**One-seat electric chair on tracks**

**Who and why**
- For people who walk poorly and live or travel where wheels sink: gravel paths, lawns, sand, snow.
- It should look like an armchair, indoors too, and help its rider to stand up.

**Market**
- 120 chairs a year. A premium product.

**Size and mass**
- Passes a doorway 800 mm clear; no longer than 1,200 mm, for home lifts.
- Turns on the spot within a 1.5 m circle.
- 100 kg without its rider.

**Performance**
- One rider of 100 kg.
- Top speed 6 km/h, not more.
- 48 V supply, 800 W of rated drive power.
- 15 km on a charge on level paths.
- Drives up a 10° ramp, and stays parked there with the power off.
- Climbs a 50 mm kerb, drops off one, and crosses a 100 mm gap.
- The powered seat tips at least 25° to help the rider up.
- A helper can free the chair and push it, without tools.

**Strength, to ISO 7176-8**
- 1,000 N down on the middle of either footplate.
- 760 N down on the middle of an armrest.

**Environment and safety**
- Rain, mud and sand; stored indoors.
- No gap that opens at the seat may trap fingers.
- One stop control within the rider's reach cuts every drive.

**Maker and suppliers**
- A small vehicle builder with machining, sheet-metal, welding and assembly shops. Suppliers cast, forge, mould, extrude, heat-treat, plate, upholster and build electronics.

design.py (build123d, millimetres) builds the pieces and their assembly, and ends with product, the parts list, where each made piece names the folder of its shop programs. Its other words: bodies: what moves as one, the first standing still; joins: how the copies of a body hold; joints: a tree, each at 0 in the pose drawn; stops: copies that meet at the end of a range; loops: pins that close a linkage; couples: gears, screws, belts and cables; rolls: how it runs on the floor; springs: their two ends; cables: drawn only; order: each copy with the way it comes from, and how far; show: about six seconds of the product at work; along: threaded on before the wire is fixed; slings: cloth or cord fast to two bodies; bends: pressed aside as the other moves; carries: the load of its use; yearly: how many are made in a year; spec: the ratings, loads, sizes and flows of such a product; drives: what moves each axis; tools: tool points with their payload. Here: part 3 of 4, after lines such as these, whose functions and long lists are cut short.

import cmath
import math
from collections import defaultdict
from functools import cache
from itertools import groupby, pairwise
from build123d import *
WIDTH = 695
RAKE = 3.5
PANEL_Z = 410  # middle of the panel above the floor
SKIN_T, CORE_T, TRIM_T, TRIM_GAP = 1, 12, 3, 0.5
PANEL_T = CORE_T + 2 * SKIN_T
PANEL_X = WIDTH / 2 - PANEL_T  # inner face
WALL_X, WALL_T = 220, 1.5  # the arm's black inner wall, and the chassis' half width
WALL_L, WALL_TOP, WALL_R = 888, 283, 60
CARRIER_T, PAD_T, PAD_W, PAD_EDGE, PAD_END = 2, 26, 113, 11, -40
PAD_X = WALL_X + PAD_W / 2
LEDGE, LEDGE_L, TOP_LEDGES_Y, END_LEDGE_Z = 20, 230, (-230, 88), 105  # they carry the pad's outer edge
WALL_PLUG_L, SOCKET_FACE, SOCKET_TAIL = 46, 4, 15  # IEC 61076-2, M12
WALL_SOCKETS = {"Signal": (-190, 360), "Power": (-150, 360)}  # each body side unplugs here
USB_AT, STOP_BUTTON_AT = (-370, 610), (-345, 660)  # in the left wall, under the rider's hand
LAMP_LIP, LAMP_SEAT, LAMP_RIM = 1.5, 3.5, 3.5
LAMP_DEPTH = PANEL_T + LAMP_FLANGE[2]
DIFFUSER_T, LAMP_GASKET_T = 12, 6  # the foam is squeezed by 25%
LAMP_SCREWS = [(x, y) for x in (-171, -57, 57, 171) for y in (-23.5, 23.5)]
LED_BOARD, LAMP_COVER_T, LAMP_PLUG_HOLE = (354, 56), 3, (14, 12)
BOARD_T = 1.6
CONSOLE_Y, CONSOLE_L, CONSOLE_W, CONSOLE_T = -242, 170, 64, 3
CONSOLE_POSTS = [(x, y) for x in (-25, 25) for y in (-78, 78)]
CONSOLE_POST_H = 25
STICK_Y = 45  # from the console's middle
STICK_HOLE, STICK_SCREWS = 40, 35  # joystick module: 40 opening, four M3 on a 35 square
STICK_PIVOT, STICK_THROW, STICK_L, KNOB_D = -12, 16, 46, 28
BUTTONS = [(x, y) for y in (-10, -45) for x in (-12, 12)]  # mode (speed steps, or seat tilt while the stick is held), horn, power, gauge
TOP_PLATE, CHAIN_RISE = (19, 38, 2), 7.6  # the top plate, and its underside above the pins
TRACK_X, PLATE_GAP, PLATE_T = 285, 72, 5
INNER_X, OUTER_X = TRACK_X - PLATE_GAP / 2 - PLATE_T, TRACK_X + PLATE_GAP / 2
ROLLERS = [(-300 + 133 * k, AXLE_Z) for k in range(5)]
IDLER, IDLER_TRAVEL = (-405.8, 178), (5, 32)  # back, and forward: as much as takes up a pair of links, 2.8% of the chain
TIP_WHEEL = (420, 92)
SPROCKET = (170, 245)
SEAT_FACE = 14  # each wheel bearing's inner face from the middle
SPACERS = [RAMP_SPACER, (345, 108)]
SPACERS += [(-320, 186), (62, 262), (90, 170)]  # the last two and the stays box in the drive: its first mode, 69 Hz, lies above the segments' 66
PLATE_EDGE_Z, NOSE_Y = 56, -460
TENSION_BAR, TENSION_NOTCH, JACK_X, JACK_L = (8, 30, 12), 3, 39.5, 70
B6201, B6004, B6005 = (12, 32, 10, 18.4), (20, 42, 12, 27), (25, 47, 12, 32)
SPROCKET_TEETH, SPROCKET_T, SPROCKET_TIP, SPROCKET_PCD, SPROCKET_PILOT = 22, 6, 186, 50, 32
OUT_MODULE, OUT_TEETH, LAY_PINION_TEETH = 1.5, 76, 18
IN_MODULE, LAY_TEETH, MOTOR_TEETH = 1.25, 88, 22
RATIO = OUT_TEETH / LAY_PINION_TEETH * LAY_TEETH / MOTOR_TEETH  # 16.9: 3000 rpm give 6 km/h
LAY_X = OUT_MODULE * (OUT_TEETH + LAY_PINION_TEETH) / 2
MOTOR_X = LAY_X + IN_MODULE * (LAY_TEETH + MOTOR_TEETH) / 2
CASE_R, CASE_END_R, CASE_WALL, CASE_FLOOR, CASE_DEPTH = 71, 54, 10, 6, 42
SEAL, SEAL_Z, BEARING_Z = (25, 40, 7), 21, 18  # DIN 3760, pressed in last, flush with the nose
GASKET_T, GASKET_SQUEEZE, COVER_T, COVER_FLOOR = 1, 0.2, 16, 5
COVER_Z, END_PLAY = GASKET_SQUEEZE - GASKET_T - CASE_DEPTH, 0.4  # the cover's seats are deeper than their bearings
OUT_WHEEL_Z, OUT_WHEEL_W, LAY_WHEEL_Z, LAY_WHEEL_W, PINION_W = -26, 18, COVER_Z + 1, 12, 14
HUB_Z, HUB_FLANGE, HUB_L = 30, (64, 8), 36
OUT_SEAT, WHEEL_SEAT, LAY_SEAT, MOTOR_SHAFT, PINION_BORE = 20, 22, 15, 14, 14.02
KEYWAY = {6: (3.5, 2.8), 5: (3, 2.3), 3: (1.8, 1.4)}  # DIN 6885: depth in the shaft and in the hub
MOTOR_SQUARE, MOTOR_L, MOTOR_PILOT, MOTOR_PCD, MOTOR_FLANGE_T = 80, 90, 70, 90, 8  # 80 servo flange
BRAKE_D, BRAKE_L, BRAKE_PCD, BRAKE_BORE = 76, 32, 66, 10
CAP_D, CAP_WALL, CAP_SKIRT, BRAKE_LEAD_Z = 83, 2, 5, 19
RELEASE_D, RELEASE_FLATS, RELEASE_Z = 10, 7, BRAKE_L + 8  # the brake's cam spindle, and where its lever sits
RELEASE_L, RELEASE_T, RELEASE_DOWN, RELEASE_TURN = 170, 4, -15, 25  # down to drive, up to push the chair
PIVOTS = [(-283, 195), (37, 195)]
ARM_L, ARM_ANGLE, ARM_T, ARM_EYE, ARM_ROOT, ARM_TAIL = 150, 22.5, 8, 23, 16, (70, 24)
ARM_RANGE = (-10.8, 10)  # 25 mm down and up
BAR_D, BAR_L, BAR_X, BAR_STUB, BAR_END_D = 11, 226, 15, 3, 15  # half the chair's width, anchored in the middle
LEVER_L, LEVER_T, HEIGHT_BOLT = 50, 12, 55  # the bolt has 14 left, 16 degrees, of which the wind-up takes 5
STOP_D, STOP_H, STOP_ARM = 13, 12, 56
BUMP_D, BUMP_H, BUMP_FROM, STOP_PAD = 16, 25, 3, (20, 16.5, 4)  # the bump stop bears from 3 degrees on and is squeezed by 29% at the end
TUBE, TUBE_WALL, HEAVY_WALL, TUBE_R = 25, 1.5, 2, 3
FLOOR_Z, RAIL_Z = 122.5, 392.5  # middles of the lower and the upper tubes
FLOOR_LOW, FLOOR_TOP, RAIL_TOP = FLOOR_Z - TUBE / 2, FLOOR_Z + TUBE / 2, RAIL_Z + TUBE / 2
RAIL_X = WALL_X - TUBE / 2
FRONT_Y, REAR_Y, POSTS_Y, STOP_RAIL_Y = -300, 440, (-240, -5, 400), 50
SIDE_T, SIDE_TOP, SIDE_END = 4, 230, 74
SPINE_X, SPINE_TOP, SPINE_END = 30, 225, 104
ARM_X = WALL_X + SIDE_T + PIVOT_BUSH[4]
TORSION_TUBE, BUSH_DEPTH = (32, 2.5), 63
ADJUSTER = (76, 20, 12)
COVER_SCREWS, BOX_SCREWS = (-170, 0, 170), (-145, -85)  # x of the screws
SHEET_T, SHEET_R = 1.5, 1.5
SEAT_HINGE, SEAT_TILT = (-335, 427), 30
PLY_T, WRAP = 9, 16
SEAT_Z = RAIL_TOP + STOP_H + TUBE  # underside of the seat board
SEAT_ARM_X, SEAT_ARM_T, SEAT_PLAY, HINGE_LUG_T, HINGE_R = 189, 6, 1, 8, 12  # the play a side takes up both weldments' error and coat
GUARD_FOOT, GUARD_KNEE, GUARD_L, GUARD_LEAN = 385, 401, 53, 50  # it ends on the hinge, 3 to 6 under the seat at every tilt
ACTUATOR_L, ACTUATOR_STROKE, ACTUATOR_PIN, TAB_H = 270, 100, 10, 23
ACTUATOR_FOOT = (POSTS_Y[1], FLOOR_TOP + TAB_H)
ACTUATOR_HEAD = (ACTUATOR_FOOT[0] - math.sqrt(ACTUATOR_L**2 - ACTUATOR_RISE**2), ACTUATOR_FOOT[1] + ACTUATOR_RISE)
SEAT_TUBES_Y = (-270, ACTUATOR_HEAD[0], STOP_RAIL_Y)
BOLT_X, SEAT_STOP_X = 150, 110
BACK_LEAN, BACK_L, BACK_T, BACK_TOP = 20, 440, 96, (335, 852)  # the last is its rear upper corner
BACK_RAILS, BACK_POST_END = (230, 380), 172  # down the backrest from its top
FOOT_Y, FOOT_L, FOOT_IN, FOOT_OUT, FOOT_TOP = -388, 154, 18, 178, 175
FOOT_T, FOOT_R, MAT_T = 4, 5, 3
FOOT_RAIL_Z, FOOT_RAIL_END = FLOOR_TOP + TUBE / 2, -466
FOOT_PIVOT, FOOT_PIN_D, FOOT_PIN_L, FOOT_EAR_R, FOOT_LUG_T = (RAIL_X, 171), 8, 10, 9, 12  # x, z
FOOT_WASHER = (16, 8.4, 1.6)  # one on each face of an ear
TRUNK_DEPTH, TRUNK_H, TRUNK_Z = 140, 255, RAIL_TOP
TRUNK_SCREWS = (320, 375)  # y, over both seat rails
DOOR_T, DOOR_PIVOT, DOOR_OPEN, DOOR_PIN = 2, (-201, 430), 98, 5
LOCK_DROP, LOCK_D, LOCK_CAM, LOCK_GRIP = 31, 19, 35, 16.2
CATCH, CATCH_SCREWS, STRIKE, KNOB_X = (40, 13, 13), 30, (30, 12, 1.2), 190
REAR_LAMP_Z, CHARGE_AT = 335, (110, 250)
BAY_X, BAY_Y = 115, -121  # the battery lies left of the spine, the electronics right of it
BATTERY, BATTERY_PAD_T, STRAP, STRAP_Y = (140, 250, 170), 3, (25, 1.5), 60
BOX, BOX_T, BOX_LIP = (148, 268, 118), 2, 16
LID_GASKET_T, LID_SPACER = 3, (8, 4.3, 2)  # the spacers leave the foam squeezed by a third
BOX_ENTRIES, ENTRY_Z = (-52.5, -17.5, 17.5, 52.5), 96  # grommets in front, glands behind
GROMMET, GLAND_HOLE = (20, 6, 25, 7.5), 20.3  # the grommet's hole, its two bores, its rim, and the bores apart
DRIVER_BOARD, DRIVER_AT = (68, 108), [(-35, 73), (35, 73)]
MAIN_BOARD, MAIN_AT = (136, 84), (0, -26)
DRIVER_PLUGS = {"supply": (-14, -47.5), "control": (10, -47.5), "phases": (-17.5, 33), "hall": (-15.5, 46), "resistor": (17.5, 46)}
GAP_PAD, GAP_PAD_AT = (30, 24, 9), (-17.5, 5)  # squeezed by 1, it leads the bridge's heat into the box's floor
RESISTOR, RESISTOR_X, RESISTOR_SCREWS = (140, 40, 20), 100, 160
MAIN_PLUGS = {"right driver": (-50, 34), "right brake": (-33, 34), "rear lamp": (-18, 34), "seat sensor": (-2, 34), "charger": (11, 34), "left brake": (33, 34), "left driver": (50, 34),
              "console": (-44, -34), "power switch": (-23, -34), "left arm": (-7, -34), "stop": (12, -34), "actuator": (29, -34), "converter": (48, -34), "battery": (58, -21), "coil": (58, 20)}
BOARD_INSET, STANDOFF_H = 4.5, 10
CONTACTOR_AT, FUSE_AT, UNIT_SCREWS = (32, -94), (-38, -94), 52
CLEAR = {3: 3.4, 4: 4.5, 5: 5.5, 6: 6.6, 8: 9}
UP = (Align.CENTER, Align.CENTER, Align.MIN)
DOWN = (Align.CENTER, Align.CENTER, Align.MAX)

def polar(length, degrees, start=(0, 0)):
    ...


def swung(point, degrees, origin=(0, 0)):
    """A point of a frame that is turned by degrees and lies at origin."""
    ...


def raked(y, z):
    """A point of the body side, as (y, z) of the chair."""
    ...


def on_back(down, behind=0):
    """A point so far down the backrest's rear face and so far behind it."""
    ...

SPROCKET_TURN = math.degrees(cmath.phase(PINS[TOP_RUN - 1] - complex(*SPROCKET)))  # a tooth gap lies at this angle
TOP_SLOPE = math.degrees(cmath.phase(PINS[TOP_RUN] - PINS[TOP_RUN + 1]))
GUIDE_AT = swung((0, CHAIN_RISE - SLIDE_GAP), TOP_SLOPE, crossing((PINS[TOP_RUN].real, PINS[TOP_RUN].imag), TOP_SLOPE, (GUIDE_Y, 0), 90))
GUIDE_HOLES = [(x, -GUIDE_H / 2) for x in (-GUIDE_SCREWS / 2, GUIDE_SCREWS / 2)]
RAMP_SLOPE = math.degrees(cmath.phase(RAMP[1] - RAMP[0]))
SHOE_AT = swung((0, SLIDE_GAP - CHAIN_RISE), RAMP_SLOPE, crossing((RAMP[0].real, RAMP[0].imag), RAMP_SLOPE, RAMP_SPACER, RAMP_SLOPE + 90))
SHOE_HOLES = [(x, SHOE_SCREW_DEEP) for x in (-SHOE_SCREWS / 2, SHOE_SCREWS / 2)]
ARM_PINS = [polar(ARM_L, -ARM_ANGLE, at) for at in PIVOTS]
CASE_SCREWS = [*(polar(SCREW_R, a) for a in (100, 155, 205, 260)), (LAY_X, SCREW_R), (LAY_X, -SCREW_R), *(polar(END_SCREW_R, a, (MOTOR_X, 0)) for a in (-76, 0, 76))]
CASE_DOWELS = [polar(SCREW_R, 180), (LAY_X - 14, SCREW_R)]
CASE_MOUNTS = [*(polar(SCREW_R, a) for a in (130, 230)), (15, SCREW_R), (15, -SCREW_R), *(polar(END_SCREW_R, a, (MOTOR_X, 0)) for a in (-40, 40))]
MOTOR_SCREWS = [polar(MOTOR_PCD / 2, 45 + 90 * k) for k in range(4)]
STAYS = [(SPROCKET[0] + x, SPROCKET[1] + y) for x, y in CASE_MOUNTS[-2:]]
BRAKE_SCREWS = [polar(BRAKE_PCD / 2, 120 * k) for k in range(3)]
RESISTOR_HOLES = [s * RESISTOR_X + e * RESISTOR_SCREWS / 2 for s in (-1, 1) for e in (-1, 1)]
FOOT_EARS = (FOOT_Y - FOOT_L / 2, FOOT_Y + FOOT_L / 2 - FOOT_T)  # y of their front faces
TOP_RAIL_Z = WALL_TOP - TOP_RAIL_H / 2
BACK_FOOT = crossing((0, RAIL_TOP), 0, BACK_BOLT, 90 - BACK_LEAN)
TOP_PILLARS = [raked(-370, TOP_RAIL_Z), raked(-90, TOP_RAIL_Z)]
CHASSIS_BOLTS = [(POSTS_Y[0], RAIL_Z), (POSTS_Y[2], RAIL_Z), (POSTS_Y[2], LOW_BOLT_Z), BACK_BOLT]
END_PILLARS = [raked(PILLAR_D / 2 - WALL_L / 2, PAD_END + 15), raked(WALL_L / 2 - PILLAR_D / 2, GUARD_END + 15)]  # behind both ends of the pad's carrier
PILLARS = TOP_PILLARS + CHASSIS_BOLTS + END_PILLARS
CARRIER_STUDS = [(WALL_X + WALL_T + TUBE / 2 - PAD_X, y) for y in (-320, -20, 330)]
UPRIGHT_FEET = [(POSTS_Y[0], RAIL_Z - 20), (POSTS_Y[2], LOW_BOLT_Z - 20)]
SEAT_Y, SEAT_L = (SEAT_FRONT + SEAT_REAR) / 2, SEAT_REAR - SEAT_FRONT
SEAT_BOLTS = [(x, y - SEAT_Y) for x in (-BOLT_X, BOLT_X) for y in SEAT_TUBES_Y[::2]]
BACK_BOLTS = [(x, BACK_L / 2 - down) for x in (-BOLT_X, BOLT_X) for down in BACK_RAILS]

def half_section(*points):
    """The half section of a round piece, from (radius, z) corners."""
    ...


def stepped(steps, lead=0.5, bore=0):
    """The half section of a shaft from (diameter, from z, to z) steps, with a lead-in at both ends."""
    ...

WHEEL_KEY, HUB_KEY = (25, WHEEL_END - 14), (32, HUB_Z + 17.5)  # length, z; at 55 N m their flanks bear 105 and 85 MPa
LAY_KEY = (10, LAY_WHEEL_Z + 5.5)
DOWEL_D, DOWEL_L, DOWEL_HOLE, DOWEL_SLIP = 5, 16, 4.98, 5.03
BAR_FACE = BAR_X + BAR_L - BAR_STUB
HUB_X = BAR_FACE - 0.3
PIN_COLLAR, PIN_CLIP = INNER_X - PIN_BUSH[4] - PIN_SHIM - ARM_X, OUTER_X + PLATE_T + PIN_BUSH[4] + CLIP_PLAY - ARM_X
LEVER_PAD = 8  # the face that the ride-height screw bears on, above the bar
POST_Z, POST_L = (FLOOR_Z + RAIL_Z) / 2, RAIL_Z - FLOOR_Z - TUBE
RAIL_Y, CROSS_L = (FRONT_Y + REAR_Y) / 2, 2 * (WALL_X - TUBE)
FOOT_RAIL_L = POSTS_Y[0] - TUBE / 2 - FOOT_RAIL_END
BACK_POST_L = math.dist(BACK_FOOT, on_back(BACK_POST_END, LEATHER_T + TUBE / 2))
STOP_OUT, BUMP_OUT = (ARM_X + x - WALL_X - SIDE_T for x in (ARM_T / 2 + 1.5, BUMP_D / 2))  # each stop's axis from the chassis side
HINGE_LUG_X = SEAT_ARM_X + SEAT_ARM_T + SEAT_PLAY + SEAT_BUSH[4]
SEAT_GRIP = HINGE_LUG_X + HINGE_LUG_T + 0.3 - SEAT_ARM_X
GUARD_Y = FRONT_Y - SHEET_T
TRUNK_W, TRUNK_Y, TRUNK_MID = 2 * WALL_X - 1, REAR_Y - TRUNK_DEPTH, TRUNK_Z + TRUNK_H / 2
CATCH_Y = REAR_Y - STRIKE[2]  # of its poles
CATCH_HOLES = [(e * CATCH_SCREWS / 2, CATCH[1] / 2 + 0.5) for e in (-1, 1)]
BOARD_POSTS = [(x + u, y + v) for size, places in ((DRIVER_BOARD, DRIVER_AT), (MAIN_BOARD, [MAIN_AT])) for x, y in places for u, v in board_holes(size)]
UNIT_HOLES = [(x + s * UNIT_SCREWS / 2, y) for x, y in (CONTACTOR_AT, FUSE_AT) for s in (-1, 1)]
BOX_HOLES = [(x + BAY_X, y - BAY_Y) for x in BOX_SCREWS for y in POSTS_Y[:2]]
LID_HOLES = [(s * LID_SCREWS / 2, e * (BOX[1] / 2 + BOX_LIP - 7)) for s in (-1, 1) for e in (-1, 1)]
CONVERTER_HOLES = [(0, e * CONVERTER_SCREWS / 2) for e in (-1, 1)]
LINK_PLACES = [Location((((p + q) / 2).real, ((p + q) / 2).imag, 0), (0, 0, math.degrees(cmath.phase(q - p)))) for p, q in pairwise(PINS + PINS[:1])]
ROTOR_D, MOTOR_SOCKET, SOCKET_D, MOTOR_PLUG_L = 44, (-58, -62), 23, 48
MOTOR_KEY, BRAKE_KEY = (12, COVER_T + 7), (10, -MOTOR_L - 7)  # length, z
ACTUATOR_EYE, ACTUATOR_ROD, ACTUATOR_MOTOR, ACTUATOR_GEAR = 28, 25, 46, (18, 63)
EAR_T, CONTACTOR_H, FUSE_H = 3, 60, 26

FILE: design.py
def make_joystick_body():
    """Hangs under the console plate, whose underside is z = 0."""
    with BuildPart() as body:
        with BuildSketch():
            RectangleRounded(44, 44, 4)
            with GridLocations(STICK_SCREWS, STICK_SCREWS, 2, 2):
                Circle(3 / 2, mode=Mode.SUBTRACT)
        extrude(amount=-7)
        Cylinder(19, 40, align=DOWN)
        with Locations((0, 0, STICK_PIVOT)):
            Sphere(9.1, mode=Mode.SUBTRACT)
            Cone(3.3, 3.3 - STICK_PIVOT * math.tan(math.radians(STICK_THROW + 7)), -STICK_PIVOT, align=UP, mode=Mode.SUBTRACT)
    return body.part


def make_joystick_stick():
    with BuildPart() as stick:
        Sphere(9)
        Cylinder(3, STICK_L, align=UP)
        with Locations((0, 0, STICK_L)):
            Sphere(KNOB_D / 2)
    return stick.part


def make_joystick_boot():
    outside = [(19.5, 0), (19.5, 5), (14, 7.5), (14, 10), (9, 12.5), (9, 15), (4.5, 18), (4.5, 20)]
    with BuildPart() as boot:
        revolve(half_section(*outside, *((r - 1.5, max(z - 1, 0)) for r, z in reversed(outside))), Axis.Z)
    return boot.part


def make_lock_barrel():
    with BuildPart() as barrel:
        revolve(stepped([(LOCK_D, -16, 0), (23, 0, 2.5)], 0.3, 13.1), Axis.Z)
    return barrel.part


def make_lock_plug():
    with BuildPart() as plug:
        revolve(stepped([(13, -LOCK_GRIP, 2.5)], 0.3), Axis.Z)
        with Locations((0, 0, -LOCK_GRIP)):
            Box(8, 8, 2, align=DOWN)  # drives the cam
            Cylinder(4 / 2, 12, mode=Mode.SUBTRACT)
        with Locations((0, 0, 2.5)):
            Box(7, 1.6, 10, align=DOWN, mode=Mode.SUBTRACT)
    return plug.part


def make_lock_cam():
    with BuildPart() as cam:
        with BuildSketch():
            with Locations((LOCK_CAM / 2 - 4, 0)):
                SlotOverall(LOCK_CAM + 8, 16)
            Rectangle(8.05, 8.05, mode=Mode.SUBTRACT)
        extrude(amount=-2)
        chamfer(cam.faces().sort_by(Axis.Z)[-1].outer_wire().edges(), 1.4)  # draws the door shut
    return cam.part


def make_door_catch():
    """It seats on z = 0, and its poles lie on y = 0."""
    length, depth, height = CATCH
    with BuildPart() as catch:
        with Locations((0, 0.8)):
            Box(length, depth - 0.8, EAR_T, align=(Align.CENTER, Align.MIN, Align.MIN))
            Box(16, depth - 0.8, height, align=(Align.CENTER, Align.MIN, Align.MIN))
        with Locations((0, 0, height / 2)):
            Box(11, 1, 9, align=(Align.CENTER, Align.MIN, Align.CENTER))
        with Locations(*CATCH_HOLES):
            Hole(CLEAR[3] / 2)
    return catch.part


def make_door_knob():
    with BuildPart() as knob:
        with Locations((0, 0, 8)):
            Sphere(10)
        split(bisect_by=Plane.XY)
        Cylinder(5 / 2, 10, align=UP, mode=Mode.SUBTRACT)
    return knob.part


# ======== Where each copy lies, what it moves with, how it is joined, and in which order it goes in
PLACES, BODIES, JOINS = defaultdict(list), defaultdict(list, chassis=[]), []
JOINTS, LOOPS, COUPLES, DRIVES, STOPS, SPRINGS, BENDS, SLINGS, WHEELS = ([] for _ in range(9))
SIDES = {1: "left", -1: "right"}
FLIP = Rot(180, 0, 0)
X, Y, Z = Vector(1, 0, 0), Vector(0, 1, 0), Vector(0, 0, 1)


def copy(piece, place, body="chassis", **joins):
    """Books one copy and gives its name; joins: weld=[...], press=[...] and so on."""
    PLACES[piece].append(place)
    name = f"{piece}-{len(PLACES[piece])}"
    BODIES[body].append(name)
    JOINS.extend([name, other, kind] for kind, others in joins.items() for other in others)
    return name


def axial(s, x, at=(0, 0), turn=0):
    """A place on side s at (y, z) whose z points outboard."""
    return Location(Plane((s * x, *at), Y, s * X)) * Rot(0, 0, s * turn)


def flat(s, x, t, at=(0, 0), turn=0):
    """The place of a flat piece, t thick, that stands on side s from x outward."""
    return axial(1, x if s > 0 else -x - t, at, turn)


def high(place, z):
    return place * Pos(0, 0, z)


def way(place, local=Z):
    return (place * Pos(local)).position - place.position


def place_of(name):
    piece, _, number = name.rpartition("-")
    return PLACES[piece][int(number) - 1]


def put(names, side=None, travel=40, then=None):
    """One step of the order; without a side, the copies come down their own z. then: the moves that lead further out."""
    names = [names] if isinstance(names, str) else list(names)
    side = way(place_of(names[0])) if side is None else side
    return {"put": names, "path": [side * travel, *then]} if then else {"put": names, "from": side, "travel": travel}


def first(*names):
    return {"put": list(names)}


def group(name, steps, side, travel, then=None):
    return [{"group": name, "steps": steps}, put("@" + name, side, travel, then)]


def clip_on(piece, place, shaft, body="chassis"):
    return put(copy(piece, place, body, snap=[shaft]), way(place, -X), 18)


def hinge(name, on, at, axis=X, moves=None, **more):
    JOINTS.append({"name": name, "type": "hinge", "on": on, "moves": moves or name, "at": at, "axis": axis, **more})


def bearing(size, place, shaft, housing):
    """Both rings; shaft and housing are (copy, body)."""
    return [copy(f"Bearing {size} inner ring", place, shaft[1], press=[shaft[0]]), copy(f"Bearing {size} outer ring", place, housing[1], press=[housing[0]])]


def stop_places(s, pivot):
    """The feet of the bump and the rebound stop of one arm, on the chassis side."""
    droop = math.radians(-ARM_RANGE[0])
    bump = ARM_TAIL[1] / 2 + STOP_PAD[2] + STOP_ARM * math.tan(math.radians(BUMP_FROM)) + BUMP_H
    rebound = ARM_TAIL[1] / 2 / math.cos(droop) + (STOP_ARM + STOP_D / 2 - 2) * math.tan(droop) + STOP_H
    for end, reach in ((1, bump), (-1, rebound)):
        facing = Vector(0, *polar(-end, -ARM_ANGLE))
        yield Location(Plane((s * (WALL_X + SIDE_T), *swung((end * reach, -STOP_ARM), -ARM_ANGLE, pivot)), (s * X).cross(facing), facing))


def ear_lug(s, ear):
    """The front face of the lug behind one ear of a footplate; its z points forward."""
    return Location(Plane((s * FOOT_PIVOT[0], ear + FOOT_T + FOOT_WASHER[2], FOOT_PIVOT[1]), X, -Y))


def chassis_steps():
    floor = [copy("Floor tube", axial(1, 0, (y, FLOOR_Z))) for y in POSTS_Y]
    steps, rails, sides, spines, backs, tubes, lugs, foot_rails = [first(*floor)], {}, {}, {}, {}, {}, {}, {}
    for s in SIDES:
        spines[s] = copy("Spine plate", flat(s, SPINE_X, SIDE_T), weld=floor[:2])
        steps.append(put(spines[s], Z, 100))
    tab = copy("Actuator tab", axial(1, 0, (POSTS_Y[1], FLOOR_TOP)), weld=[floor[1]])
    steps += [put(tab, Z, 100), put([copy("Adjuster block", Pos(0, y + LEVER_L, SPINE_TOP), weld=spines.values()) for y, _ in PIVOTS], Z)]
    for s in SIDES:
        posts = [copy("Post", Pos(s * RAIL_X, y, POST_Z), weld=[tube]) for y, tube in zip(POSTS_Y, floor)]
        sides[s] = copy("Chassis side", flat(s, WALL_X, SIDE_T), weld=posts[:2])
        tubes[s] = [copy("Torsion tube", axial(s, WALL_X + SIDE_T, at), weld=[sides[s], spines[s]]) for at in PIVOTS]
        rails[s] = copy("Seat rail", Location(Plane((s * RAIL_X, RAIL_Y, RAIL_Z), -X, Y)), weld=posts)
        backs[s] = copy("Back post", Pos(s * RAIL_X, *BACK_FOOT) * Rot(-BACK_LEAN, 0, 0), weld=[rails[s]])
        lugs[s] = copy("Hinge lug", flat(s, HINGE_LUG_X, HINGE_LUG_T), weld=[rails[s]])
        stops = [copy(piece, place, weld=[sides[s]]) for at in PIVOTS for piece, place in zip(("Bump lug", "Stop lug"), stop_places(s, at))]
        foot_rails[s] = copy("Foot rail", Location(Plane((s * RAIL_X, FOOT_RAIL_END + FOOT_RAIL_L / 2, FOOT_RAIL_Z), X, -Y)), weld=[posts[0], sides[s]])
        feet = [copy("Foot lug", ear_lug(s, ear), weld=[foot_rails[s]]) for ear in FOOT_EARS]
        sleeves = [copy("Bolt sleeve", axial(s, WALL_X - TUBE, at), weld=[tube]) for at, tube in zip(CHASSIS_BOLTS, (rails[s], rails[s], posts[2], backs[s]))]
        steps += [put(posts, Z), put(sides[s], s * X), put(tubes[s], s * X, 200), put(rails[s], Z), put([backs[s], lugs[s]], Z), put(stops, s * X)]
        steps += [put(foot_rails[s], -s * X), put(feet, -s * X), put(sleeves)]
    cross = [copy("Cross rail", axial(1, 0, (y, RAIL_Z)), weld=rails.values()) for y in (FRONT_Y + TUBE / 2, REAR_Y - TUBE / 2)]
    cross.append(copy("Stop rail", axial(1, 0, (STOP_RAIL_Y, RAIL_Z)), weld=rails.values()))
    steps.append(put(cross, Z))
    steps.append(put([copy("Back rail", axial(1, 0, on_back(down, TUBE / 2), 90 - BACK_LEAN), weld=backs.values()) for down in BACK_RAILS], -Y, 60))
    steps.append(put(copy("Battery tray", Pos(BAY_X, BAY_Y, FLOOR_TOP), weld=floor[:2]), Z, 300))
    for s in SIDES:
        for tube in tubes[s]:
            steps.append(put(copy("Inner pivot bush", high(place_of(tube), -BUSH_DEPTH), press=[tube]), travel=70))
            steps.append(put(copy("Outer pivot bush", place_of(tube), press=[tube])))
        steps.append(put(copy("Seat bush", axial(s, HINGE_LUG_X, SEAT_HINGE) * FLIP, press=[lugs[s]])))
        steps.append(put(copy("Tube plug", axial(s, WALL_X, (POSTS_Y[2], FLOOR_Z)), press=[floor[2]])))
        steps.append(put(copy("Tube plug", high(place_of(backs[s]), BACK_POST_L), press=[backs[s]])))
        steps.append(put([copy("Rail plug", Location(Plane((s * RAIL_X, *at), X, -Y)), press=[tube]) for at, tube in (((FRONT_Y, RAIL_Z), rails[s]), ((FOOT_RAIL_END, FOOT_RAIL_Z), foot_rails[s]))]))
    return steps


def suspension_steps(s):
    side, steps = SIDES[s], []
    for end, pivot in zip(("front", "rear"), PIVOTS):
        body, (bump_at, rebound_at) = f"{side} {end} arm", stop_places(s, pivot)
        bump, rebound = copy("Bump stop", bump_at * Pos(0, BUMP_OUT)), copy("Rubber stop", rebound_at * Pos(0, STOP_OUT))
        steps += [put(stop, travel=10) for stop in (bump, rebound)]
        arm = copy("Trailing arm", flat(s, ARM_X, ARM_T, pivot, -ARM_ANGLE), body)
        hub = copy("Arm hub", axial(s, HUB_X, pivot), body, weld=[arm])
        pin = copy("Arm pin", axial(s, ARM_X, polar(ARM_L, -ARM_ANGLE, pivot)), body, weld=[arm])
        tail = (s * (ARM_X + STOP_PAD[1] / 2), *swung((ARM_TAIL[1] / 2, 2 + STOP_PAD[0] / 2 - ARM_TAIL[0]), -ARM_ANGLE, pivot))
        pad = copy("Stop pad", Location(Plane(tail, way(bump_at, X), -way(bump_at))), body, weld=[arm])
        steps += group(body, [first(arm), put(hub, travel=90), put(pin), put(pad)], s * X, 90)
        lever = copy("Anchor lever", flat(s, SPINE_X - LEVER_T, LEVER_T, pivot))
        bar = copy("Torsion bar", axial(s, BAR_X + BAR_L / 2, pivot))
        steps += [put(lever, Y * math.copysign(1, pivot[0]), 90), put(bar, s * X, BAR_L + 10)]
        steps += [clip_on("E-clip 12", axial(s, BAR_FACE, pivot, -90), bar), clip_on("E-clip 12", axial(s, BAR_X + BAR_STUB, pivot, -90) * FLIP, bar)]
        screw_at = Pos(s * (SPINE_X - LEVER_T / 2), pivot[0] + LEVER_L, 0)
        steps.append(put(copy("Nut M8", high(screw_at, SPINE_TOP + ADJUSTER[2]))))
        steps.append(put(copy("Bolt M8x55", high(screw_at, pivot[1] + LEVER_PAD + HEIGHT_BOLT)), travel=60))
        steps.append(put(copy("Pin shim", high(place_of(pin), PIN_COLLAR), body), travel=100))
        name = f"{side} suspension" if end == "front" else body
        hinge(name, "chassis", (s * ARM_X, *pivot), moves=body, range=ARM_RANGE)
        SPRINGS.append({"copy": bar, "from": ["chassis", (s * BAR_X, *pivot)], "to": [body, (s * BAR_FACE, *pivot)]})
        BENDS.append([bump, pad])
        if end == "front":
            STOPS.extend({"joint": name, "at": angle, "between": pair} for angle, pair in zip(ARM_RANGE, ([arm, rebound], [pad, bump])))
    hinge(f"{side} track frame", f"{side} front arm", (s * INNER_X, *ARM_PINS[0]))
    LOOPS.append({"between": [f"{side} rear arm", f"{side} track frame"], "at": (s * INNER_X, *ARM_PINS[1]), "axis": X})
    return steps


def meshed(turn, teeth, others):
    """The angle of the gear that lies behind one at this angle and meshes with it."""
    return 180 + 180 / others - turn * teeth / others


def key_at(piece, place, d, width, z, body):
    return put(copy(piece, place * Location(Plane((d / 2 - KEYWAY[width][0], 0, z), Z, X)), body), travel=10)

def drive_steps(s):
    """The gearbox with its motor and brake goes on the inner plate, and the sprocket on its shaft."""
    side, out = SIDES[s], s * X
    frame, output, lay, rotor = (f"{side} {name}" for name in ("track frame", "sprocket", "layshaft", "rotor"))
    lay_turn = meshed(SPROCKET_TURN, OUT_TEETH, LAY_PINION_TEETH)
    base, at_out = axial(s, INNER_X, SPROCKET), axial(s, INNER_X, SPROCKET, SPROCKET_TURN)
    at_lay = axial(s, INNER_X, (SPROCKET[0] + LAY_X, SPROCKET[1]), lay_turn)
    at_motor = base * Pos(MOTOR_X, 0, COVER_Z - COVER_T)
    at_rotor = at_motor * Rot(0, 0, s * meshed(lay_turn, LAY_TEETH, MOTOR_TEETH))

    case, cover = copy("Gear case", base, frame), copy("Gear cover", high(base, COVER_Z), frame)
    shaft, layshaft = copy("Output shaft", at_out, output), copy("Layshaft", at_lay, lay)
    wheel, lay_wheel = copy("Output wheel", high(at_out, OUT_WHEEL_Z), output, press=[shaft]), copy("Lay wheel", high(at_lay, LAY_WHEEL_Z), lay, press=[layshaft])
    steps = [first(case), put([copy("Dowel 5x16", base * Pos(x, y, -CASE_DEPTH - DOWEL_L / 2), frame, press=[case]) for x, y in CASE_DOWELS], -out)]
    steps += [put(bearing(6005, high(at_out, BEARING_Z - B6005[2]), (shaft, output), (case, frame)), -out, 70), put(bearing(6201, high(at_lay, -CASE_FLOOR), (layshaft, lay), (case, frame)), -out, 60)]
    steps += group(f"{side} output shaft", [first(shaft), key_at("Key 6x25", at_out, WHEEL_SEAT, 6, WHEEL_KEY[1], output), put(wheel, -out, 70), put(copy("Shaft sleeve", high(at_out, COVER_Z), output), -out)], -out, 120)
    steps += group(f"{side} layshaft", [first(layshaft), key_at("Key 5x10", at_lay, LAY_SEAT, 5, LAY_KEY[1], lay), put(lay_wheel, -out), put(copy("Shim ring", high(at_lay, COVER_Z), lay), -out)], -out, 60)
    steps += [put(bearing(6004, high(at_out, COVER_Z - B6004[2]), (shaft, output), (cover, frame)), -out), put(bearing(6201, high(at_lay, COVER_Z - B6201[2]), (layshaft, lay), (cover, frame)), -out)]
    steps += [put(copy("Case gasket", high(base, -CASE_DEPTH - GASKET_T), frame), -out), put(cover, -out)]
    steps.append(put([copy("Cap screw M5x25", base * Pos(x, y, COVER_Z - COVER_T) * FLIP, frame) for x, y in CASE_SCREWS]))
    steps.append(put(copy("Shaft seal", high(base, SEAL_Z), frame, press=[case]), travel=60))

    motor, spindle, pinion = copy("Motor case", at_motor, frame), copy("Motor rotor", at_rotor, rotor), copy("Motor pinion", high(at_rotor, COVER_T), rotor)
    at_brake, washer = high(at_motor, -MOTOR_L) * FLIP, high(at_rotor, COVER_T + PINION_W)
    steps += group(f"{side} motor", [  # its flange is bedded on sealant
        first(motor, spindle), key_at("Key 5x12", at_rotor, MOTOR_SHAFT, 5, MOTOR_KEY[1], rotor), put(pinion),
        put(copy("Washer 5x20", washer, rotor)), put(copy("Button screw M5x12", high(washer, 1.5), rotor))], -out, 50)
    steps += [
        put([copy("Cap screw M5x16", at_motor * Pos(x, y, -MOTOR_FLANGE_T) * FLIP, frame) for x, y in MOTOR_SCREWS], travel=120),
        key_at("Key 3x10", at_rotor, BRAKE_BORE, 3, BRAKE_KEY[1], rotor),
        put([copy("Brake body", at_brake, frame), copy("Brake disc", high(at_rotor, -MOTOR_L) * FLIP, rotor), copy("Brake release", at_brake * Rot(0, 0, -s * RELEASE_DOWN), f"{side} brake release")]),
        put(copy("Brake cap", high(at_brake, BRAKE_L + CAP_WALL), frame), travel=60),
        put([copy("Cap screw M4x40", at_brake * Pos(x, y, BRAKE_L + CAP_WALL), frame) for x, y in BRAKE_SCREWS], travel=50)]
    steps = group(f"{side} gearmotor", steps, -out, 80)
    steps.append(put([copy("Button screw M5x16", base * Pos(x, y, PLATE_T), frame) for x, y in CASE_MOUNTS[:-len(STAYS)]]))

    face = high(at_out, HUB_Z + HUB_FLANGE[1])
    sprocket = copy("Sprocket", face, output)
    steps.append(key_at("Key 6x32", at_out, OUT_SEAT, 6, HUB_KEY[1], output))
    on_hub = [first(copy("Sprocket hub", high(at_out, HUB_Z), output)), put(sprocket)]
    on_hub.append(put([copy("Cap screw M6x14", face * Pos(*polar(SPROCKET_PCD / 2, 45 + 90 * k), SPROCKET_T), output) for k in range(4)]))
    # The key carries the torque both ways; this screw, locked by its patch, only holds the hub on.
    steps += group(f"{side} sprocket", on_hub, out, 50)
    steps += [put(copy("Washer 8x24", high(at_out, HUB_Z + HUB_L), output)), put(copy("Button screw M8x16", high(at_out, HUB_Z + HUB_L + 2), output))]

    hinge(f"{side} track", frame, at_out.position, moves=output)
    hinge(lay, frame, at_lay.position)
    hinge(rotor, frame, at_motor.position)
    COUPLES.append({"follows": lay, "drive": f"{side} track", "ratio": -OUT_TEETH / LAY_PINION_TEETH, "between": [layshaft, wheel]})
    COUPLES.append({"follows": rotor, "drive": lay, "ratio": -LAY_TEETH / MOTOR_TEETH, "between": [pinion, lay_wheel]})
    # 1.27 N m at 10 A and 3000 rpm, 3.5 N m at the driver's limit of 28 A, through two stages: 200 N of pull, 620 N at most.
    DRIVES.append({"joint": f"{side} track", "by": [motor, spindle], "rated": 18, "peak": 55, "speed": round(3000 * 6 / RATIO), "brake": True})
    return steps, sprocket


def freewheel_steps(s):
    """The motor's plug, and the lever that lifts its brake: the brake's own detent keeps it up or down, and its switch stops the drive while it is up."""
    k, name = 1 + (s < 0), f"{SIDES[s]} brake release"
    spindle = place_of(f"Brake release-{k}")
    plug = copy("Motor plug", place_of(f"Motor case-{k}") * Location(Plane((MOTOR_SOCKET[0], 0, MOTOR_SOCKET[1]), Z, -X)), f"{SIDES[s]} track frame")
    hinge(name, f"{SIDES[s]} track frame", spindle.position, range=(0, RELEASE_TURN), holds_by=[f"Brake body-{k}", f"Brake release-{k}"])
    fittings = (("Release lever", 0), ("Washer 4x12", RELEASE_T), ("Bolt M4x10", RELEASE_T + 1))
    return [put(plug, -Y, 15, [Z * 80, Y * 400]), *(put(copy(piece, high(spindle, RELEASE_Z + z), name), travel=12, then=[Y * 300]) for piece, z in fittings)]


def wheel_steps(s, piece, name, at):
    frame, middle = f"{SIDES[s]} track frame", axial(s, TRACK_X, at)
    tread, axle = copy(piece, middle, name), copy("Idler axle" if at == IDLER else "Wheel axle", middle, frame)
    ends = [high(end, SEAT_FACE) for end in (middle, middle * FLIP)]
    rings = [bearing(6201, end, (axle, frame), (tread, name)) for end in ends]
    steps = [first(tread), put(rings[1]), put(axle, travel=80), put(rings[0]), *(put(copy("Axle collar", high(end, B6201[2]), frame)) for end in ends)]
    hinge(name, frame, middle.position)
    return steps, tread


def belt_steps(s):
    """The closed chain gets its segments run by run."""
    frame, middle = f"{SIDES[s]} track frame", axial(1, s * TRACK_X)
    chain = copy("Track chain", middle, frame)
    steps = [first(chain)]
    for k, (_, run) in enumerate(groupby(LINK_PLACES, lambda link: round(link.orientation.Z))):
        bases = [middle * link * Location((0, -CHAIN_RISE, 0), (90, 0, 0)) for link in run]
        inserts = [copy("Segment insert", high(base, TOP_PLATE[2]), frame) for base in bases]
        blocks = [copy("Track segment", base, frame, overmould=[insert]) for base, insert in zip(bases, inserts)]
        steps += group(f"{SIDES[s]} segments {k + 1}", [first(*inserts), put(blocks, travel=10)], way(bases[0]), 10)
        steps.append(put([copy("Button screw M4x6", base * FLIP, frame) for base in bases], travel=22, then=[s * X * 45]))
    return steps, chain


def track_steps(s):
    """The unit is built up on its inner plate; the belt is laid round the wheels and shut by its connecting link, and the outer plate goes on last."""
    side, out, treads = SIDES[s], s * X, {}
    frame = f"{side} track frame"
    inner, outer = copy("Inner track plate", flat(s, INNER_X, PLATE_T), frame), copy("Outer track plate", flat(s, OUTER_X, PLATE_T), frame)
    bushes = lambda plate, face: put([copy("Pin bush", face(at), frame, press=[plate]) for at in ARM_PINS])
    inside, outside = lambda at: axial(s, INNER_X, at) * FLIP, lambda at: axial(s, OUTER_X + PLATE_T, at)
    belt, chain = belt_steps(s)
    drive, sprocket = drive_steps(s)
    steps = [first(inner), bushes(inner, inside), *drive]
    for piece, name, at in [("Front idler", "idler", IDLER), *(("Road roller", f"roller {k + 1}", at) for k, at in enumerate(ROLLERS))]:
        more, treads[f"{side} {name}"] = wheel_steps(s, piece, f"{side} {name}", at)
        steps += group(f"{side} {name}", more, out, 90)
    steps += group(f"{side} anti-tip wheel", wheel_steps(s, "Anti-tip wheel", f"{side} anti-tip wheel", TIP_WHEEL)[0], out, 90)
    steps.append(put([*(copy("Plate spacer", axial(s, TRACK_X, at), frame) for at in SPACERS), *(copy("Case stay", axial(s, INNER_X + PLATE_T, at), frame) for at in STAYS)], out, 90))
    steps.append(put([copy("Return guide", axial(1, s * TRACK_X, GUIDE_AT, TOP_SLOPE), frame), copy("Ramp shoe", axial(1, s * TRACK_X, SHOE_AT, RAMP_SLOPE), frame)], out, 90))

    def screws(face, *more):
        return put([*(copy("Flanged screw M8x16", face(at), frame) for at in (*ROLLERS, TIP_WHEEL, *SPACERS)),
                    *(copy("Tapping screw 4.2x19", face(at), frame) for at in (*(swung(at, TOP_SLOPE, GUIDE_AT) for at in GUIDE_HOLES), *more))], travel=25)

    steps += [screws(inside, *(swung(at, RAMP_SLOPE, SHOE_AT) for at in SHOE_HOLES)), {"group": f"{side} belt", "steps": belt}, {"put": [f"@{side} belt"], "in_place": "wound"}]
    steps += [put(outer, out), bushes(outer, outside), screws(outside), put([copy("Cap screw M5x90", outside(at), frame) for at in STAYS], travel=100)]
    # The jack screws draw the idler forward. They are turned from the front, beside the belt, with nothing taken off; the belt's pull and their patch lock them.
    jacks, face = [s * TRACK_X + x for x in (-JACK_X, JACK_X)], NOSE_Y + TENSION_NOTCH - TENSION_BAR[0]
    steps.append(put([copy("Tension bar", axial(1, x, (face + TENSION_BAR[0] / 2, IDLER[1])), frame) for x in jacks], -Y, 60))
    steps.append(put([copy("Jack screw", Location(Plane((x, face, IDLER[1]), X, -Y)), frame) for x in jacks], travel=JACK_L + 10))
    COUPLES.extend({"follows": name, "drive": f"{side} track", "between": [tread, sprocket], "belt": chain} for name, tread in treads.items())
    WHEELS.append([f"{side} roller 3", treads[f"{side} roller 3"]])
    steps = group(f"{side} track unit", steps, out, 320)
    steps += [clip_on("E-clip 12", axial(s, ARM_X + PIN_CLIP, at, 90), f"Arm pin-{k + 2 - s}", f"{side} {end} arm") for k, (end, at) in enumerate(zip(("front", "rear"), ARM_PINS))]
    return steps + freewheel_steps(s)


def cushion_steps(name, place, bolts, body, wall):
    board = copy(f"{name} board", place, body)
    nuts = [copy("Tee nut", place * Pos(x, y, PLY_T), body, press=[board]) for x, y in bolts]  # their prongs are left out
    foam, leather = copy(f"{name} foam", place, body, glue=[board]), copy(f"{name} leather", place, body, glue=[board])
    steps = group(f"{name} cushion", [first(board), put(nuts), put(foam), put(leather, travel=110)], way(place), 60)
    return steps + [put([copy("Cap screw M6x12", place * Pos(x, y, -wall) * FLIP, body) for x, y in bolts], travel=45)]


def seat_steps():
    actuator = [copy("Actuator housing", ACTUATOR_AT, "actuator"), copy("Actuator rod", ACTUATOR_AT, "actuator rod")]

    def pinned(at, body, *way_out):
        pin = copy("Pin 10x32", axial(1, -ACTUATOR_EYE / 2, at), body)
        return [put(pin, -X, 62, way_out), clip_on("E-clip 8", axial(1, ACTUATOR_EYE / 2 + 0.3, at), pin, body)]

    rests = [copy("Rubber stop", Pos(x, STOP_RAIL_Y, RAIL_TOP)) for x in (-SEAT_STOP_X, SEAT_STOP_X)]
    steps = [put(actuator, travel=300), *pinned(ACTUATOR_FOOT, "actuator", Z * 300), put(rests)]
    steps += [put(copy("Seat sensor", Pos(0, STOP_RAIL_Y, RAIL_TOP + STOP_H - 2)), Z, 60), put(copy("Sensor nut", Pos(0, STOP_RAIL_Y, RAIL_TOP)))]
    steps.append(put(copy("Sensor nut", Pos(0, STOP_RAIL_Y, RAIL_TOP - TUBE) * FLIP), -Z, 20, [Y * 40, Z * 200]))
    arms = [copy("Seat arm", flat(s, SEAT_ARM_X, SEAT_ARM_T), "seat") for s in SIDES]
    tubes = [copy("Seat tube", axial(1, 0, (y, SEAT_Z - TUBE / 2)), "seat", weld=arms) for y in SEAT_TUBES_Y]
    tab = copy("Actuator tab", axial(1, 0, (ACTUATOR_HEAD[0], SEAT_Z - TUBE), 180), "seat", weld=[tubes[1]])
    cushion, skirt = cushion_steps("Seat", Pos(0, SEAT_Y, SEAT_Z), SEAT_BOLTS, "seat", HEAVY_WALL), copy("Seat skirt", Location(), sew=["Seat leather-1", "Back leather-1"])
    seat = group("seat", [first(*arms), put(tubes, Z), put(tab, -Z), *cushion, put(skirt, -Z, 20, [Y * 200])], Z, 150)
    SLINGS.append([skirt, "seat", "chassis"])
    for s in SIDES:
        pin = copy("Pin 12x20", axial(s, SEAT_ARM_X, SEAT_HINGE), "seat")
        seat += [put(pin, -s * X, 22), clip_on("E-clip 9", axial(s, SEAT_ARM_X + SEAT_GRIP, SEAT_HINGE), pin, "seat")]
    seat += pinned(ACTUATOR_HEAD, "actuator rod", -Z * 40, -Y * 250)
    seat += cushion_steps("Back", Pos(0, *on_back(BACK_L / 2)) * Rot(90 - BACK_LEAN, 0, 0), BACK_BOLTS, "chassis", TUBE_WALL)
    hinge("seat tilt", "chassis", (0, *SEAT_HINGE), moves="seat", range=(0, SEAT_TILT))
    hinge("actuator", "chassis", (0, *ACTUATOR_FOOT))
    JOINTS.append({"name": "actuator rod", "type": "slide", "on": "actuator", "moves": "actuator rod", "at": ACTUATOR_AT.position, "axis": LEAN, "range": (0, ACTUATOR_STROKE)})
    LOOPS.append({"between": ["actuator rod", "seat"], "at": (0, *ACTUATOR_HEAD), "axis": X})
    STOPS.append({"joint": "seat tilt", "at": 0, "between": [tubes[2], rests[0]]})
    DRIVES.append({"joint": "seat tilt", "by": actuator, "rated": 440, "peak": 440, "speed": 3, "brake": True})  # the brake is a self-locking screw
    return steps, seat


LEAN = (Vector(0, *ACTUATOR_HEAD) - Vector(0, *ACTUATOR_FOOT)).normalized()
ACTUATOR_AT = Location(Plane((0, *ACTUATOR_FOOT), LEAN.cross(X), LEAN))
BOX_AT = Pos(-BAY_X, BAY_Y, FLOOR_TOP)
PACK_AT = Pos(BAY_X, BAY_Y, FLOOR_TOP + SHEET_T + BATTERY_PAD_T)


def screwed(piece, place, points, z=0):
    return put([copy(piece, place * Pos(x, y, z)) for x, y in points], travel=15)


def clinched(sheet, points, place, turn=Location()):
    return put([copy("Clinch nut M4", place * Pos(x, y) * turn, press=[sheet]) for x, y in points], travel=10)


def electrics_steps():
    box, boards = copy("Electronics box", BOX_AT), STANDOFF_H
    steps = [first(box), put([copy("Standoff M3x10", BOX_AT * Pos(x, y), press=[box]) for x, y in BOARD_POSTS], -Z)]
    steps += [clinched(box, BOX_HOLES, high(BOX_AT, BOX_T)), clinched(box, UNIT_HOLES, BOX_AT, FLIP), clinched(box, LID_HOLES, high(BOX_AT, BOX[2] - BOX_T), FLIP)]
    steps += [put(copy("Box side", Pos(-BAY_X, 0) * flat(e, BOX[0] / 2 - BOX_T, BOX_T, (BAY_Y, FLOOR_TOP)), weld=[box]), e * X) for e in SIDES]
    for x in BOX_ENTRIES:
        front, rear = (BOX_AT * Pos(x, end * BOX[1] / 2, ENTRY_Z) * Rot(-90 * end, 0, 0) for end in (-1, 1))
        steps += [put(copy("Box grommet", front, snap=[box]), travel=10), *panel_mounted("Cable gland", "Nut M20x1.5", rear, BOX_T, 15)]
    steps.append(put([copy("Gap pad", BOX_AT * Pos(*at, BOX_T) * Pos(GAP_PAD_AT), glue=[box]) for at in DRIVER_AT], Z, 130))
    steps.append(put([*(copy("Driver board", BOX_AT * Pos(x, y, boards)) for x, y in DRIVER_AT), copy("Main board", BOX_AT * Pos(*MAIN_AT, boards))], Z, 130))
    steps.append(put([copy("Cap screw M3x8", BOX_AT * Pos(x, y, boards + BOARD_T)) for x, y in BOARD_POSTS]))
    steps += [put([copy("Contactor", BOX_AT * Pos(*CONTACTOR_AT, BOX_T)), copy("Fuse holder", BOX_AT * Pos(*FUSE_AT, BOX_T))], Z, 130), screwed("Button screw M4x8", BOX_AT, UNIT_HOLES, BOX_T + EAR_T)]
    steps = group("box", steps, Z, 300) + [put([copy("Button screw M4x6", BOX_AT * Pos(x, y, -TUBE_WALL) * FLIP) for x, y in BOX_HOLES])]
    rim, top = high(BOX_AT, BOX[2]), high(BOX_AT, BOX[2] + LID_SPACER[2] + SHEET_T)
    steps += [put(copy("Lid gasket", rim), Z, 170), put([copy("Lid spacer", rim * Pos(at)) for at in LID_HOLES])]
    lid = copy("Electronics lid", top * FLIP)
    steps += group("lid", [first(lid), clinched(lid, CONVERTER_HOLES, high(top, -SHEET_T), FLIP), put(copy("Converter", top)), screwed("Button screw M4x8", top, CONVERTER_HOLES, EAR_T)], Z, 170)
    steps.append(screwed("Button screw M4x8", top, LID_HOLES))
    rear_tube = Pos(0, POSTS_Y[2], FLOOR_TOP)
    steps += [put([copy("Braking resistor", rear_tube * Pos(s * RESISTOR_X, 0)) for s in SIDES], Y, 150), screwed("Tapping screw 4.2x9.5", rear_tube, [(x, 0) for x in RESISTOR_HOLES], EAR_T)]
    pad = copy("Battery pad", high(PACK_AT, -BATTERY_PAD_T), glue=["Battery tray-1"])
    pack = copy("Battery", PACK_AT)
    straps = [copy("Battery strap", Pos(BAY_X, BAY_Y + e * STRAP_Y, FLOOR_TOP), tie=[pack, "Battery tray-1"]) for e in (-1, 1)]  # buckled
    return steps + [put(pad, Z, 300), put(pack, Z, 300), {"put": straps, "in_place": "tied"}]


def footplate_steps(s):
    """Disc springs press each ear between two washers with 370 N: 1.4 N m of friction, against the 0.5 N m of the plate's weight."""
    name, pivot, t = f"{SIDES[s]} footplate", Pos(s * FOOT_PIVOT[0], FOOT_Y, FOOT_PIVOT[1]) * Rot(0, 0, 90 - 90 * s), FOOT_WASHER[2]
    plate, lugs = copy("Footplate", pivot, name), [ear_lug(s, ear) for ear in FOOT_EARS]
    mat = copy("Foot mat", Pos(s * (FOOT_IN + FOOT_OUT) / 2, FOOT_Y, FOOT_TOP), name, glue=[plate])
    stack = [[copy(piece, high(lug, z)) for lug in lugs] for piece, z in (("Washer M8", 0), ("Washer M8", t + FOOT_T), ("Disc springs", 2 * t + FOOT_T), ("Shoulder screw", 0))]
    hinge(name, "chassis", pivot.position, s * Y, range=(0, 90), holds_by=[stack[1][0], plate])
    STOPS.append({"joint": name, "at": 0, "between": [plate, f"Foot rail-{1 + (s < 0)}"]})
    return [put(stack[0], Z), put(plate, Z), put(mat), *(put(pair, -Y, 25, [Z * 60]) for pair in stack[1:])]


def lamp_steps(name, face, sheet, colour):
    frame = copy("Lamp frame", face, glue=[sheet])
    inward, back = -way(face), high(face, -LAMP_DEPTH - BOARD_T)
    return group(name, [
        first(frame), put(copy(colour, high(face, -LAMP_LIP - DIFFUSER_T)), inward), put(copy("Lamp gasket", high(face, -LAMP_DEPTH)), inward),
        put(copy("LED board", back), inward), put(copy("Lamp cover", high(back, -LAMP_COVER_T)), inward),
        put([copy("Button screw M3x8", back * Pos(x, y, -LAMP_COVER_T) * FLIP) for x, y in LAMP_SCREWS])], inward, 30)


def panel_mounted(piece, nut_piece, face, t, travel=60):
    return [put(copy(piece, face), travel=travel), put(copy(nut_piece, high(face, -t) * FLIP), travel=travel)]


def body_side(s):
    return Pos(s * PAD_X, 0, PANEL_Z) * Rot(-RAKE, 0, 0)


CONSOLE_AT = body_side(-1) * Pos(0, CONSOLE_Y, WALL_TOP + CARRIER_T + CONSOLE_POST_H)


def console_steps():
    under, top = CONSOLE_AT * Pos(0, STICK_Y), high(CONSOLE_AT, CONSOLE_T)
    stick = [copy("Joystick body", under), copy("Joystick stick", high(under, STICK_PIVOT), "joystick"), copy("Joystick boot", under)]
    steps = [first(copy("Console plate", CONSOLE_AT)), put(stick, -way(under), 80)]
    steps.append(put([copy("Button screw M3x8", under * Pos(x * STICK_SCREWS / 2, y * STICK_SCREWS / 2, CONSOLE_T)) for x in (-1, 1) for y in (-1, 1)]))
    for piece, (x, y) in zip(("Push button", "Push button", "Power button", "Battery gauge"), BUTTONS):
        steps += panel_mounted(piece, "Nut M16x1", top * Pos(x, y) * Rot(0, 0, 90), CONSOLE_T)
    JOINTS.append({"name": "joystick", "type": "ball", "on": "chassis", "moves": "joystick", "at": place_of(stick[1]).position, "axis": way(under), "range": (-STICK_THROW, STICK_THROW), "holds_by": stick[:2]})
    return group("console", steps, way(under), 60) + [put([copy("Button screw M4x10", top * Pos(x, y)) for x, y in CONSOLE_POSTS])]


def side_steps(s):
    side, out, middle, hand = SIDES[s], s * X, (0, PANEL_Z), SIDES[s].capitalize()
    outer = copy("Outer skin", flat(s, WIDTH / 2 - SKIN_T, SKIN_T, middle, -RAKE))
    core = copy("Honeycomb core", flat(s, PANEL_X + SKIN_T, CORE_T, middle, -RAKE), glue=[outer])
    inner = copy("Inner skin", flat(s, PANEL_X, SKIN_T, middle, -RAKE), glue=[core])
    steps = [first(outer), put(core, -out), put([copy("Panel insert", axial(s, PANEL_X + SKIN_T, at), glue=[outer, inner]) for at in PILLARS], -out), put(inner, -out)]
    steps += [put(copy("Edge trim", flat(s, PANEL_X, PANEL_T, middle, -RAKE), glue=[core]), -out), *lamp_steps(f"{side} lamp", axial(s, WIDTH / 2, middle, 90 - RAKE), inner, "Side diffuser")]
    steps.append(put([copy("Panel pillar", axial(s, PANEL_X, at)) for at in PILLARS], -out))
    ledges = [(raked(y, WALL_TOP - LEDGE / 2), 0) for y in TOP_LEDGES_Y] + [(raked(e * (WALL_L - LEDGE) / 2, END_LEDGE_Z), 90) for e in (-1, 1)]
    steps.append(put([copy("Pad ledge", axial(1, s * (PANEL_X - LEDGE / 2), at, turn - RAKE) * Rot(0, 90, 0), glue=[inner]) for at, turn in ledges], -out))
    x = s * (WALL_X + WALL_T + TUBE / 2)
    rail = copy("Arm rail", Pos(x, 0, PANEL_Z) * Rot(-RAKE, 0, 0) * Location(Plane((0, 0, TOP_RAIL_Z), -X, Y)))
    uprights = [copy(f"{end} upright", Pos(x, *foot), weld=[rail]) for end, foot in zip(("Front", "Rear"), UPRIGHT_FEET)]
    steps += group(f"{side} side frame", [first(rail), put(uprights, -Z)], -out, 40)
    wall = copy(f"{hand} wall", flat(s, WALL_X, WALL_T))
    steps += [put(wall, -out), put([copy("Button screw M8x16", axial(s, WALL_X, at) * FLIP) for at in TOP_PILLARS])]
    if s > 0:
        for piece, at in (("USB socket", USB_AT), ("Stop button", STOP_BUTTON_AT)):
            steps += panel_mounted(piece, "Nut M22x1.5", axial(s, WALL_X, at) * FLIP, WALL_T, 50)
    sockets = {kind: axial(s, WALL_X, at) * FLIP for kind, at in WALL_SOCKETS.items()}
    for kind, face in sockets.items():
        steps += panel_mounted(f"{kind} socket", "Nut M16x1.5", face, WALL_T, 25)

    arm = body_side(s)
    carrier = copy(f"{hand} carrier", arm)
    foams = [copy(piece, arm) for piece in (f"{hand} arm foam", "Console foam")[:1 + (s < 0)]]
    leather = copy(f"{hand} arm leather", arm, glue=[carrier, *foams])
    ends = [copy("Arm end leather", arm * Pos(0, e * (WALL_L / 2 + CARRIER_T + PAD_T / 2), PAD_END), sew=[leather]) for e in (-1, 1)]
    studs = [arm * Pos(s * u, v, WALL_TOP + CARRIER_T) * FLIP for u, v in CARRIER_STUDS]
    pad = [first(carrier), put([copy("Stud M5x12", stud, press=[carrier]) for stud in studs], way(arm))]  # self-clinching; their flush heads are left out
    pad += group(f"{side} arm pad", [first(foams[0]), {"put": [leather], "along": foams[0]}, *({"put": [foam], "along": leather} for foam in foams[1:]), put(ends, -way(arm))], way(arm), 380)
    if s < 0:
        feet = [CONSOLE_AT * Pos(u, v, -CONSOLE_POST_H) for u, v in CONSOLE_POSTS]
        pad += [put([copy("Pillar M4x25", foot) for foot in feet]), put([copy("Button screw M4x10", high(foot, -CARRIER_T) * FLIP) for foot in feet]), *console_steps()]
    steps += group(f"{side} arm", pad, way(arm), 500)
    steps.append(put([copy("Lock nut M5", high(stud, CARRIER_T + HEAVY_WALL)) for stud in studs]))
    steps = group(f"{side} side", steps, out, SOCKET_FACE + 2, [Z * 800])
    bolts = [copy("Cap screw M8x45", axial(s, WALL_X - TUBE, at) * FLIP) for at in CHASSIS_BOLTS]
    steps += [put(bolts[0], -out, 50, [-Z * 40, -Y * 150]), put(bolts[1], -out, 50, [Z * 300]), put(bolts[2:], -out, 50, [Y * 300])]
    steps += [put(copy("Button screw M8x16", axial(s, WALL_X, at) * FLIP), -out, 25, [Y * end * 150]) for at, end in zip(END_PILLARS, (-1, 1))]
    return steps + [put([copy(f"{kind} plug", high(face, SOCKET_FACE)) for kind, face in sockets.items()], -out, 40, [-Y * 250])]


def cover_steps(name, face, under, fittings=lambda cover: [], guard=False):
    steps, upper = group(name, [first(cover := copy(name, face)), *fittings(cover)], -Z if under < 0 else Y, 320), face
    if guard:
        steps.append(put(copy("Seat guard", face), Vector(0, *polar(1, 270 - GUARD_LEAN + 10)), 30, [-Y * 40, -Z * 60, -Y * 150]))
        upper = high(face, -SHEET_T)
    rows = ((upper * FLIP, -RAIL_Z), (Pos(0, under, FLOOR_LOW - SHEET_T) * FLIP, 0))
    return steps + [screwed("Tapping screw 4.2x9.5", place, [(x, y) for x in COVER_SCREWS]) for place, y in rows]


def rear_face(x, z, y=REAR_Y + SHEET_T):
    return Location(Plane((x, y, z), X, Y))


def rear_fittings(cover):
    return [*lamp_steps("rear lamp", rear_face(0, REAR_LAMP_Z, REAR_Y + PANEL_T), cover, "Rear diffuser"), *panel_mounted("Charge socket", "Nut M20x1", rear_face(*CHARGE_AT), SHEET_T)]


def trunk_steps():
    trunk = copy("Trunk", rear_face(0, TRUNK_MID, TRUNK_Y))
    door = copy("Trunk door", rear_face(0, TRUNK_MID, REAR_Y + DOOR_T) * FLIP, "trunk door")
    lock = rear_face(0, TRUNK_Z + TRUNK_H - LOCK_DROP, REAR_Y + DOOR_T)
    barrel, plug, cam = copy("Lock barrel", lock, "trunk door"), copy("Lock plug", lock, "trunk lock"), high(lock, -LOCK_GRIP)
    nuts = clinched(trunk, [(s * RAIL_X, y) for y in TRUNK_SCREWS for s in SIDES], Pos(0, 0, TRUNK_Z + SHEET_T))
    steps = [first(trunk), nuts, put([copy("Nylon washer M5", Pos(*DOOR_PIVOT, z)) for z in (TRUNK_Z + SHEET_T, TRUNK_Z + TRUNK_H - SHEET_T - 1)], Y)]
    wall = Location(Plane((TRUNK_W / 2 - SHEET_T, CATCH_Y, TRUNK_MID), -Z, -X))
    catch, strike = copy("Door catch", wall), copy("Door strike", wall * Location(Plane((0, 0, CATCH[2] / 2), X, -Y)), "trunk door", glue=[door])
    steps += [put([copy("Stud M3x10", wall * Pos(*at, -SHEET_T), press=[trunk]) for at in CATCH_HOLES], X), put(catch), put([copy("Lock nut M3", wall * Pos(*at, EAR_T)) for at in CATCH_HOLES])]
    knob = rear_face(KNOB_X, TRUNK_MID, REAR_Y + DOOR_T)
    fittings = [put(strike, -Y), put(copy("Door knob", knob, "trunk door")), put(copy("Button screw M5x10", high(knob, -DOOR_T) * FLIP, "trunk door"))]
    steps += group("door", [first(door), *fittings, put([barrel, plug]), put(copy("Nut M19x1", high(lock, -DOOR_T) * FLIP, "trunk door")),
                            put(copy("Lock cam", cam, "trunk lock"), -Y), put(copy("Button screw M4x5", high(cam, -2) * FLIP, "trunk lock"))], Y, 40)
    for face in (Pos(*DOOR_PIVOT, TRUNK_Z + TRUNK_H) * FLIP, Pos(*DOOR_PIVOT, TRUNK_Z)):
        steps.append(put(copy("Stud M5x10", face, press=[trunk]), -way(face)))  # self-clinching; its flush, ribbed head is left out
    hinge("trunk door", "chassis", (*DOOR_PIVOT, TRUNK_MID), Z, range=(0, DOOR_OPEN), holds_by=[catch, strike])
    hinge("trunk lock", "trunk door", lock.position, -Y, range=(0, 90), holds_by=[barrel, plug])
    screws = {s: [copy("Button screw M4x6", Pos(s * RAIL_X, y, RAIL_TOP - HEAVY_WALL) * FLIP) for y in TRUNK_SCREWS] for s in SIDES}
    return group("trunk", steps, Y, 200) + [put(screws[s], -Z, 45, [-s * X * 40, Y * 200]) for s in SIDES]


ORDER = chassis_steps()
for s in SIDES:
    ORDER += suspension_steps(s)
for s in SIDES:
    ORDER += track_steps(s)
actuator_steps, upholstery_steps = seat_steps()
ORDER += actuator_steps + electrics_steps() + footplate_steps(1) + footplate_steps(-1) + upholstery_steps + side_steps(1) + side_steps(-1)
ORDER += cover_steps("Front cover", Location(Plane((0, GUARD_Y, 0), -X, Y)), POSTS_Y[0], guard=True)
ORDER += trunk_steps() + cover_steps("Rear cover", rear_face(0, 0) * FLIP, POSTS_Y[2], rear_fittings)


# ======== Harness
CABLES, LEAD_D, LANES = [], GROMMET[1], (-277, -284, -291)


def cable(d, corners, finish="black rubber", moving=("chassis", 0)):
    """A lead through its corners, each bent round 3.2 diameters; moving: the body that carries the last so many corners."""
    corners = [Vector(corner) for corner in corners]
    legs = [(b - a).normalized() for a, b in pairwise(corners)]
    bodies = ["chassis"] * (len(corners) - moving[1]) + [moving[0]] * moving[1]
    through = [[bodies[0], corners[0], legs[0]]]
    for body, corner, (before, after) in zip(bodies[1:], corners[1:], pairwise(legs)):
        tangent = 3.2 * d * math.tan(math.radians(before.get_angle(after)) / 2)
        through += [[body, corner - before * tangent, before], [body, corner + after * tangent, after]]
    CABLES.append({"d": d, "finish": finish, "through": through + [[bodies[-1], corners[-1], legs[-1]]]})


def at_copy(name, *local):
    return (place_of(name) * Pos(*local)).position


def main_plug(name):
    return at_copy("Main board-1", *MAIN_PLUGS[name], BOARD_T)


def driver_plug(s, name, aside=0):
    return at_copy(f"Driver board-{1 + (s > 0)}", *DRIVER_PLUGS[name], BOARD_T) + X * aside


def jumper(d, a, b, z, finish="black rubber"):
    """From one terminal up to z over the box's floor, across and down to another."""
    cable(d, [a, (a.X, a.Y, FLOOR_TOP + z), (b.X, b.Y, FLOOR_TOP + z), b], finish)


def out_of_box(start, end, grommet, across=0, up=0):
    """From a terminal up and out through a grommet or a gland: these corners, and the x and z at which the lead leaves."""
    x, z = BOX_ENTRIES[grommet] + across - BAY_X, FLOOR_TOP + ENTRY_Z + up
    line_up = [(x, BAY_Y + end * (BOX[1] / 2 - 12), z)] if abs(x - start.X) > 0.1 else []
    return [start, (start.X, start.Y, z), *line_up], x, z

def out_in_front(start, grommet, bore, lane):
    """From a terminal through one bore of a grommet to a lane behind the front cover: these corners, and their last x."""
    corners, x, z = out_of_box(start, -1, grommet, bore * GROMMET[3] / 2)
    return [*corners, (x, LANES[lane], z)], x


def wall_end(s, kind, piece, z):
    return at_copy(f"{kind} {piece}-{1 + (s < 0)}", 0, 0, z)
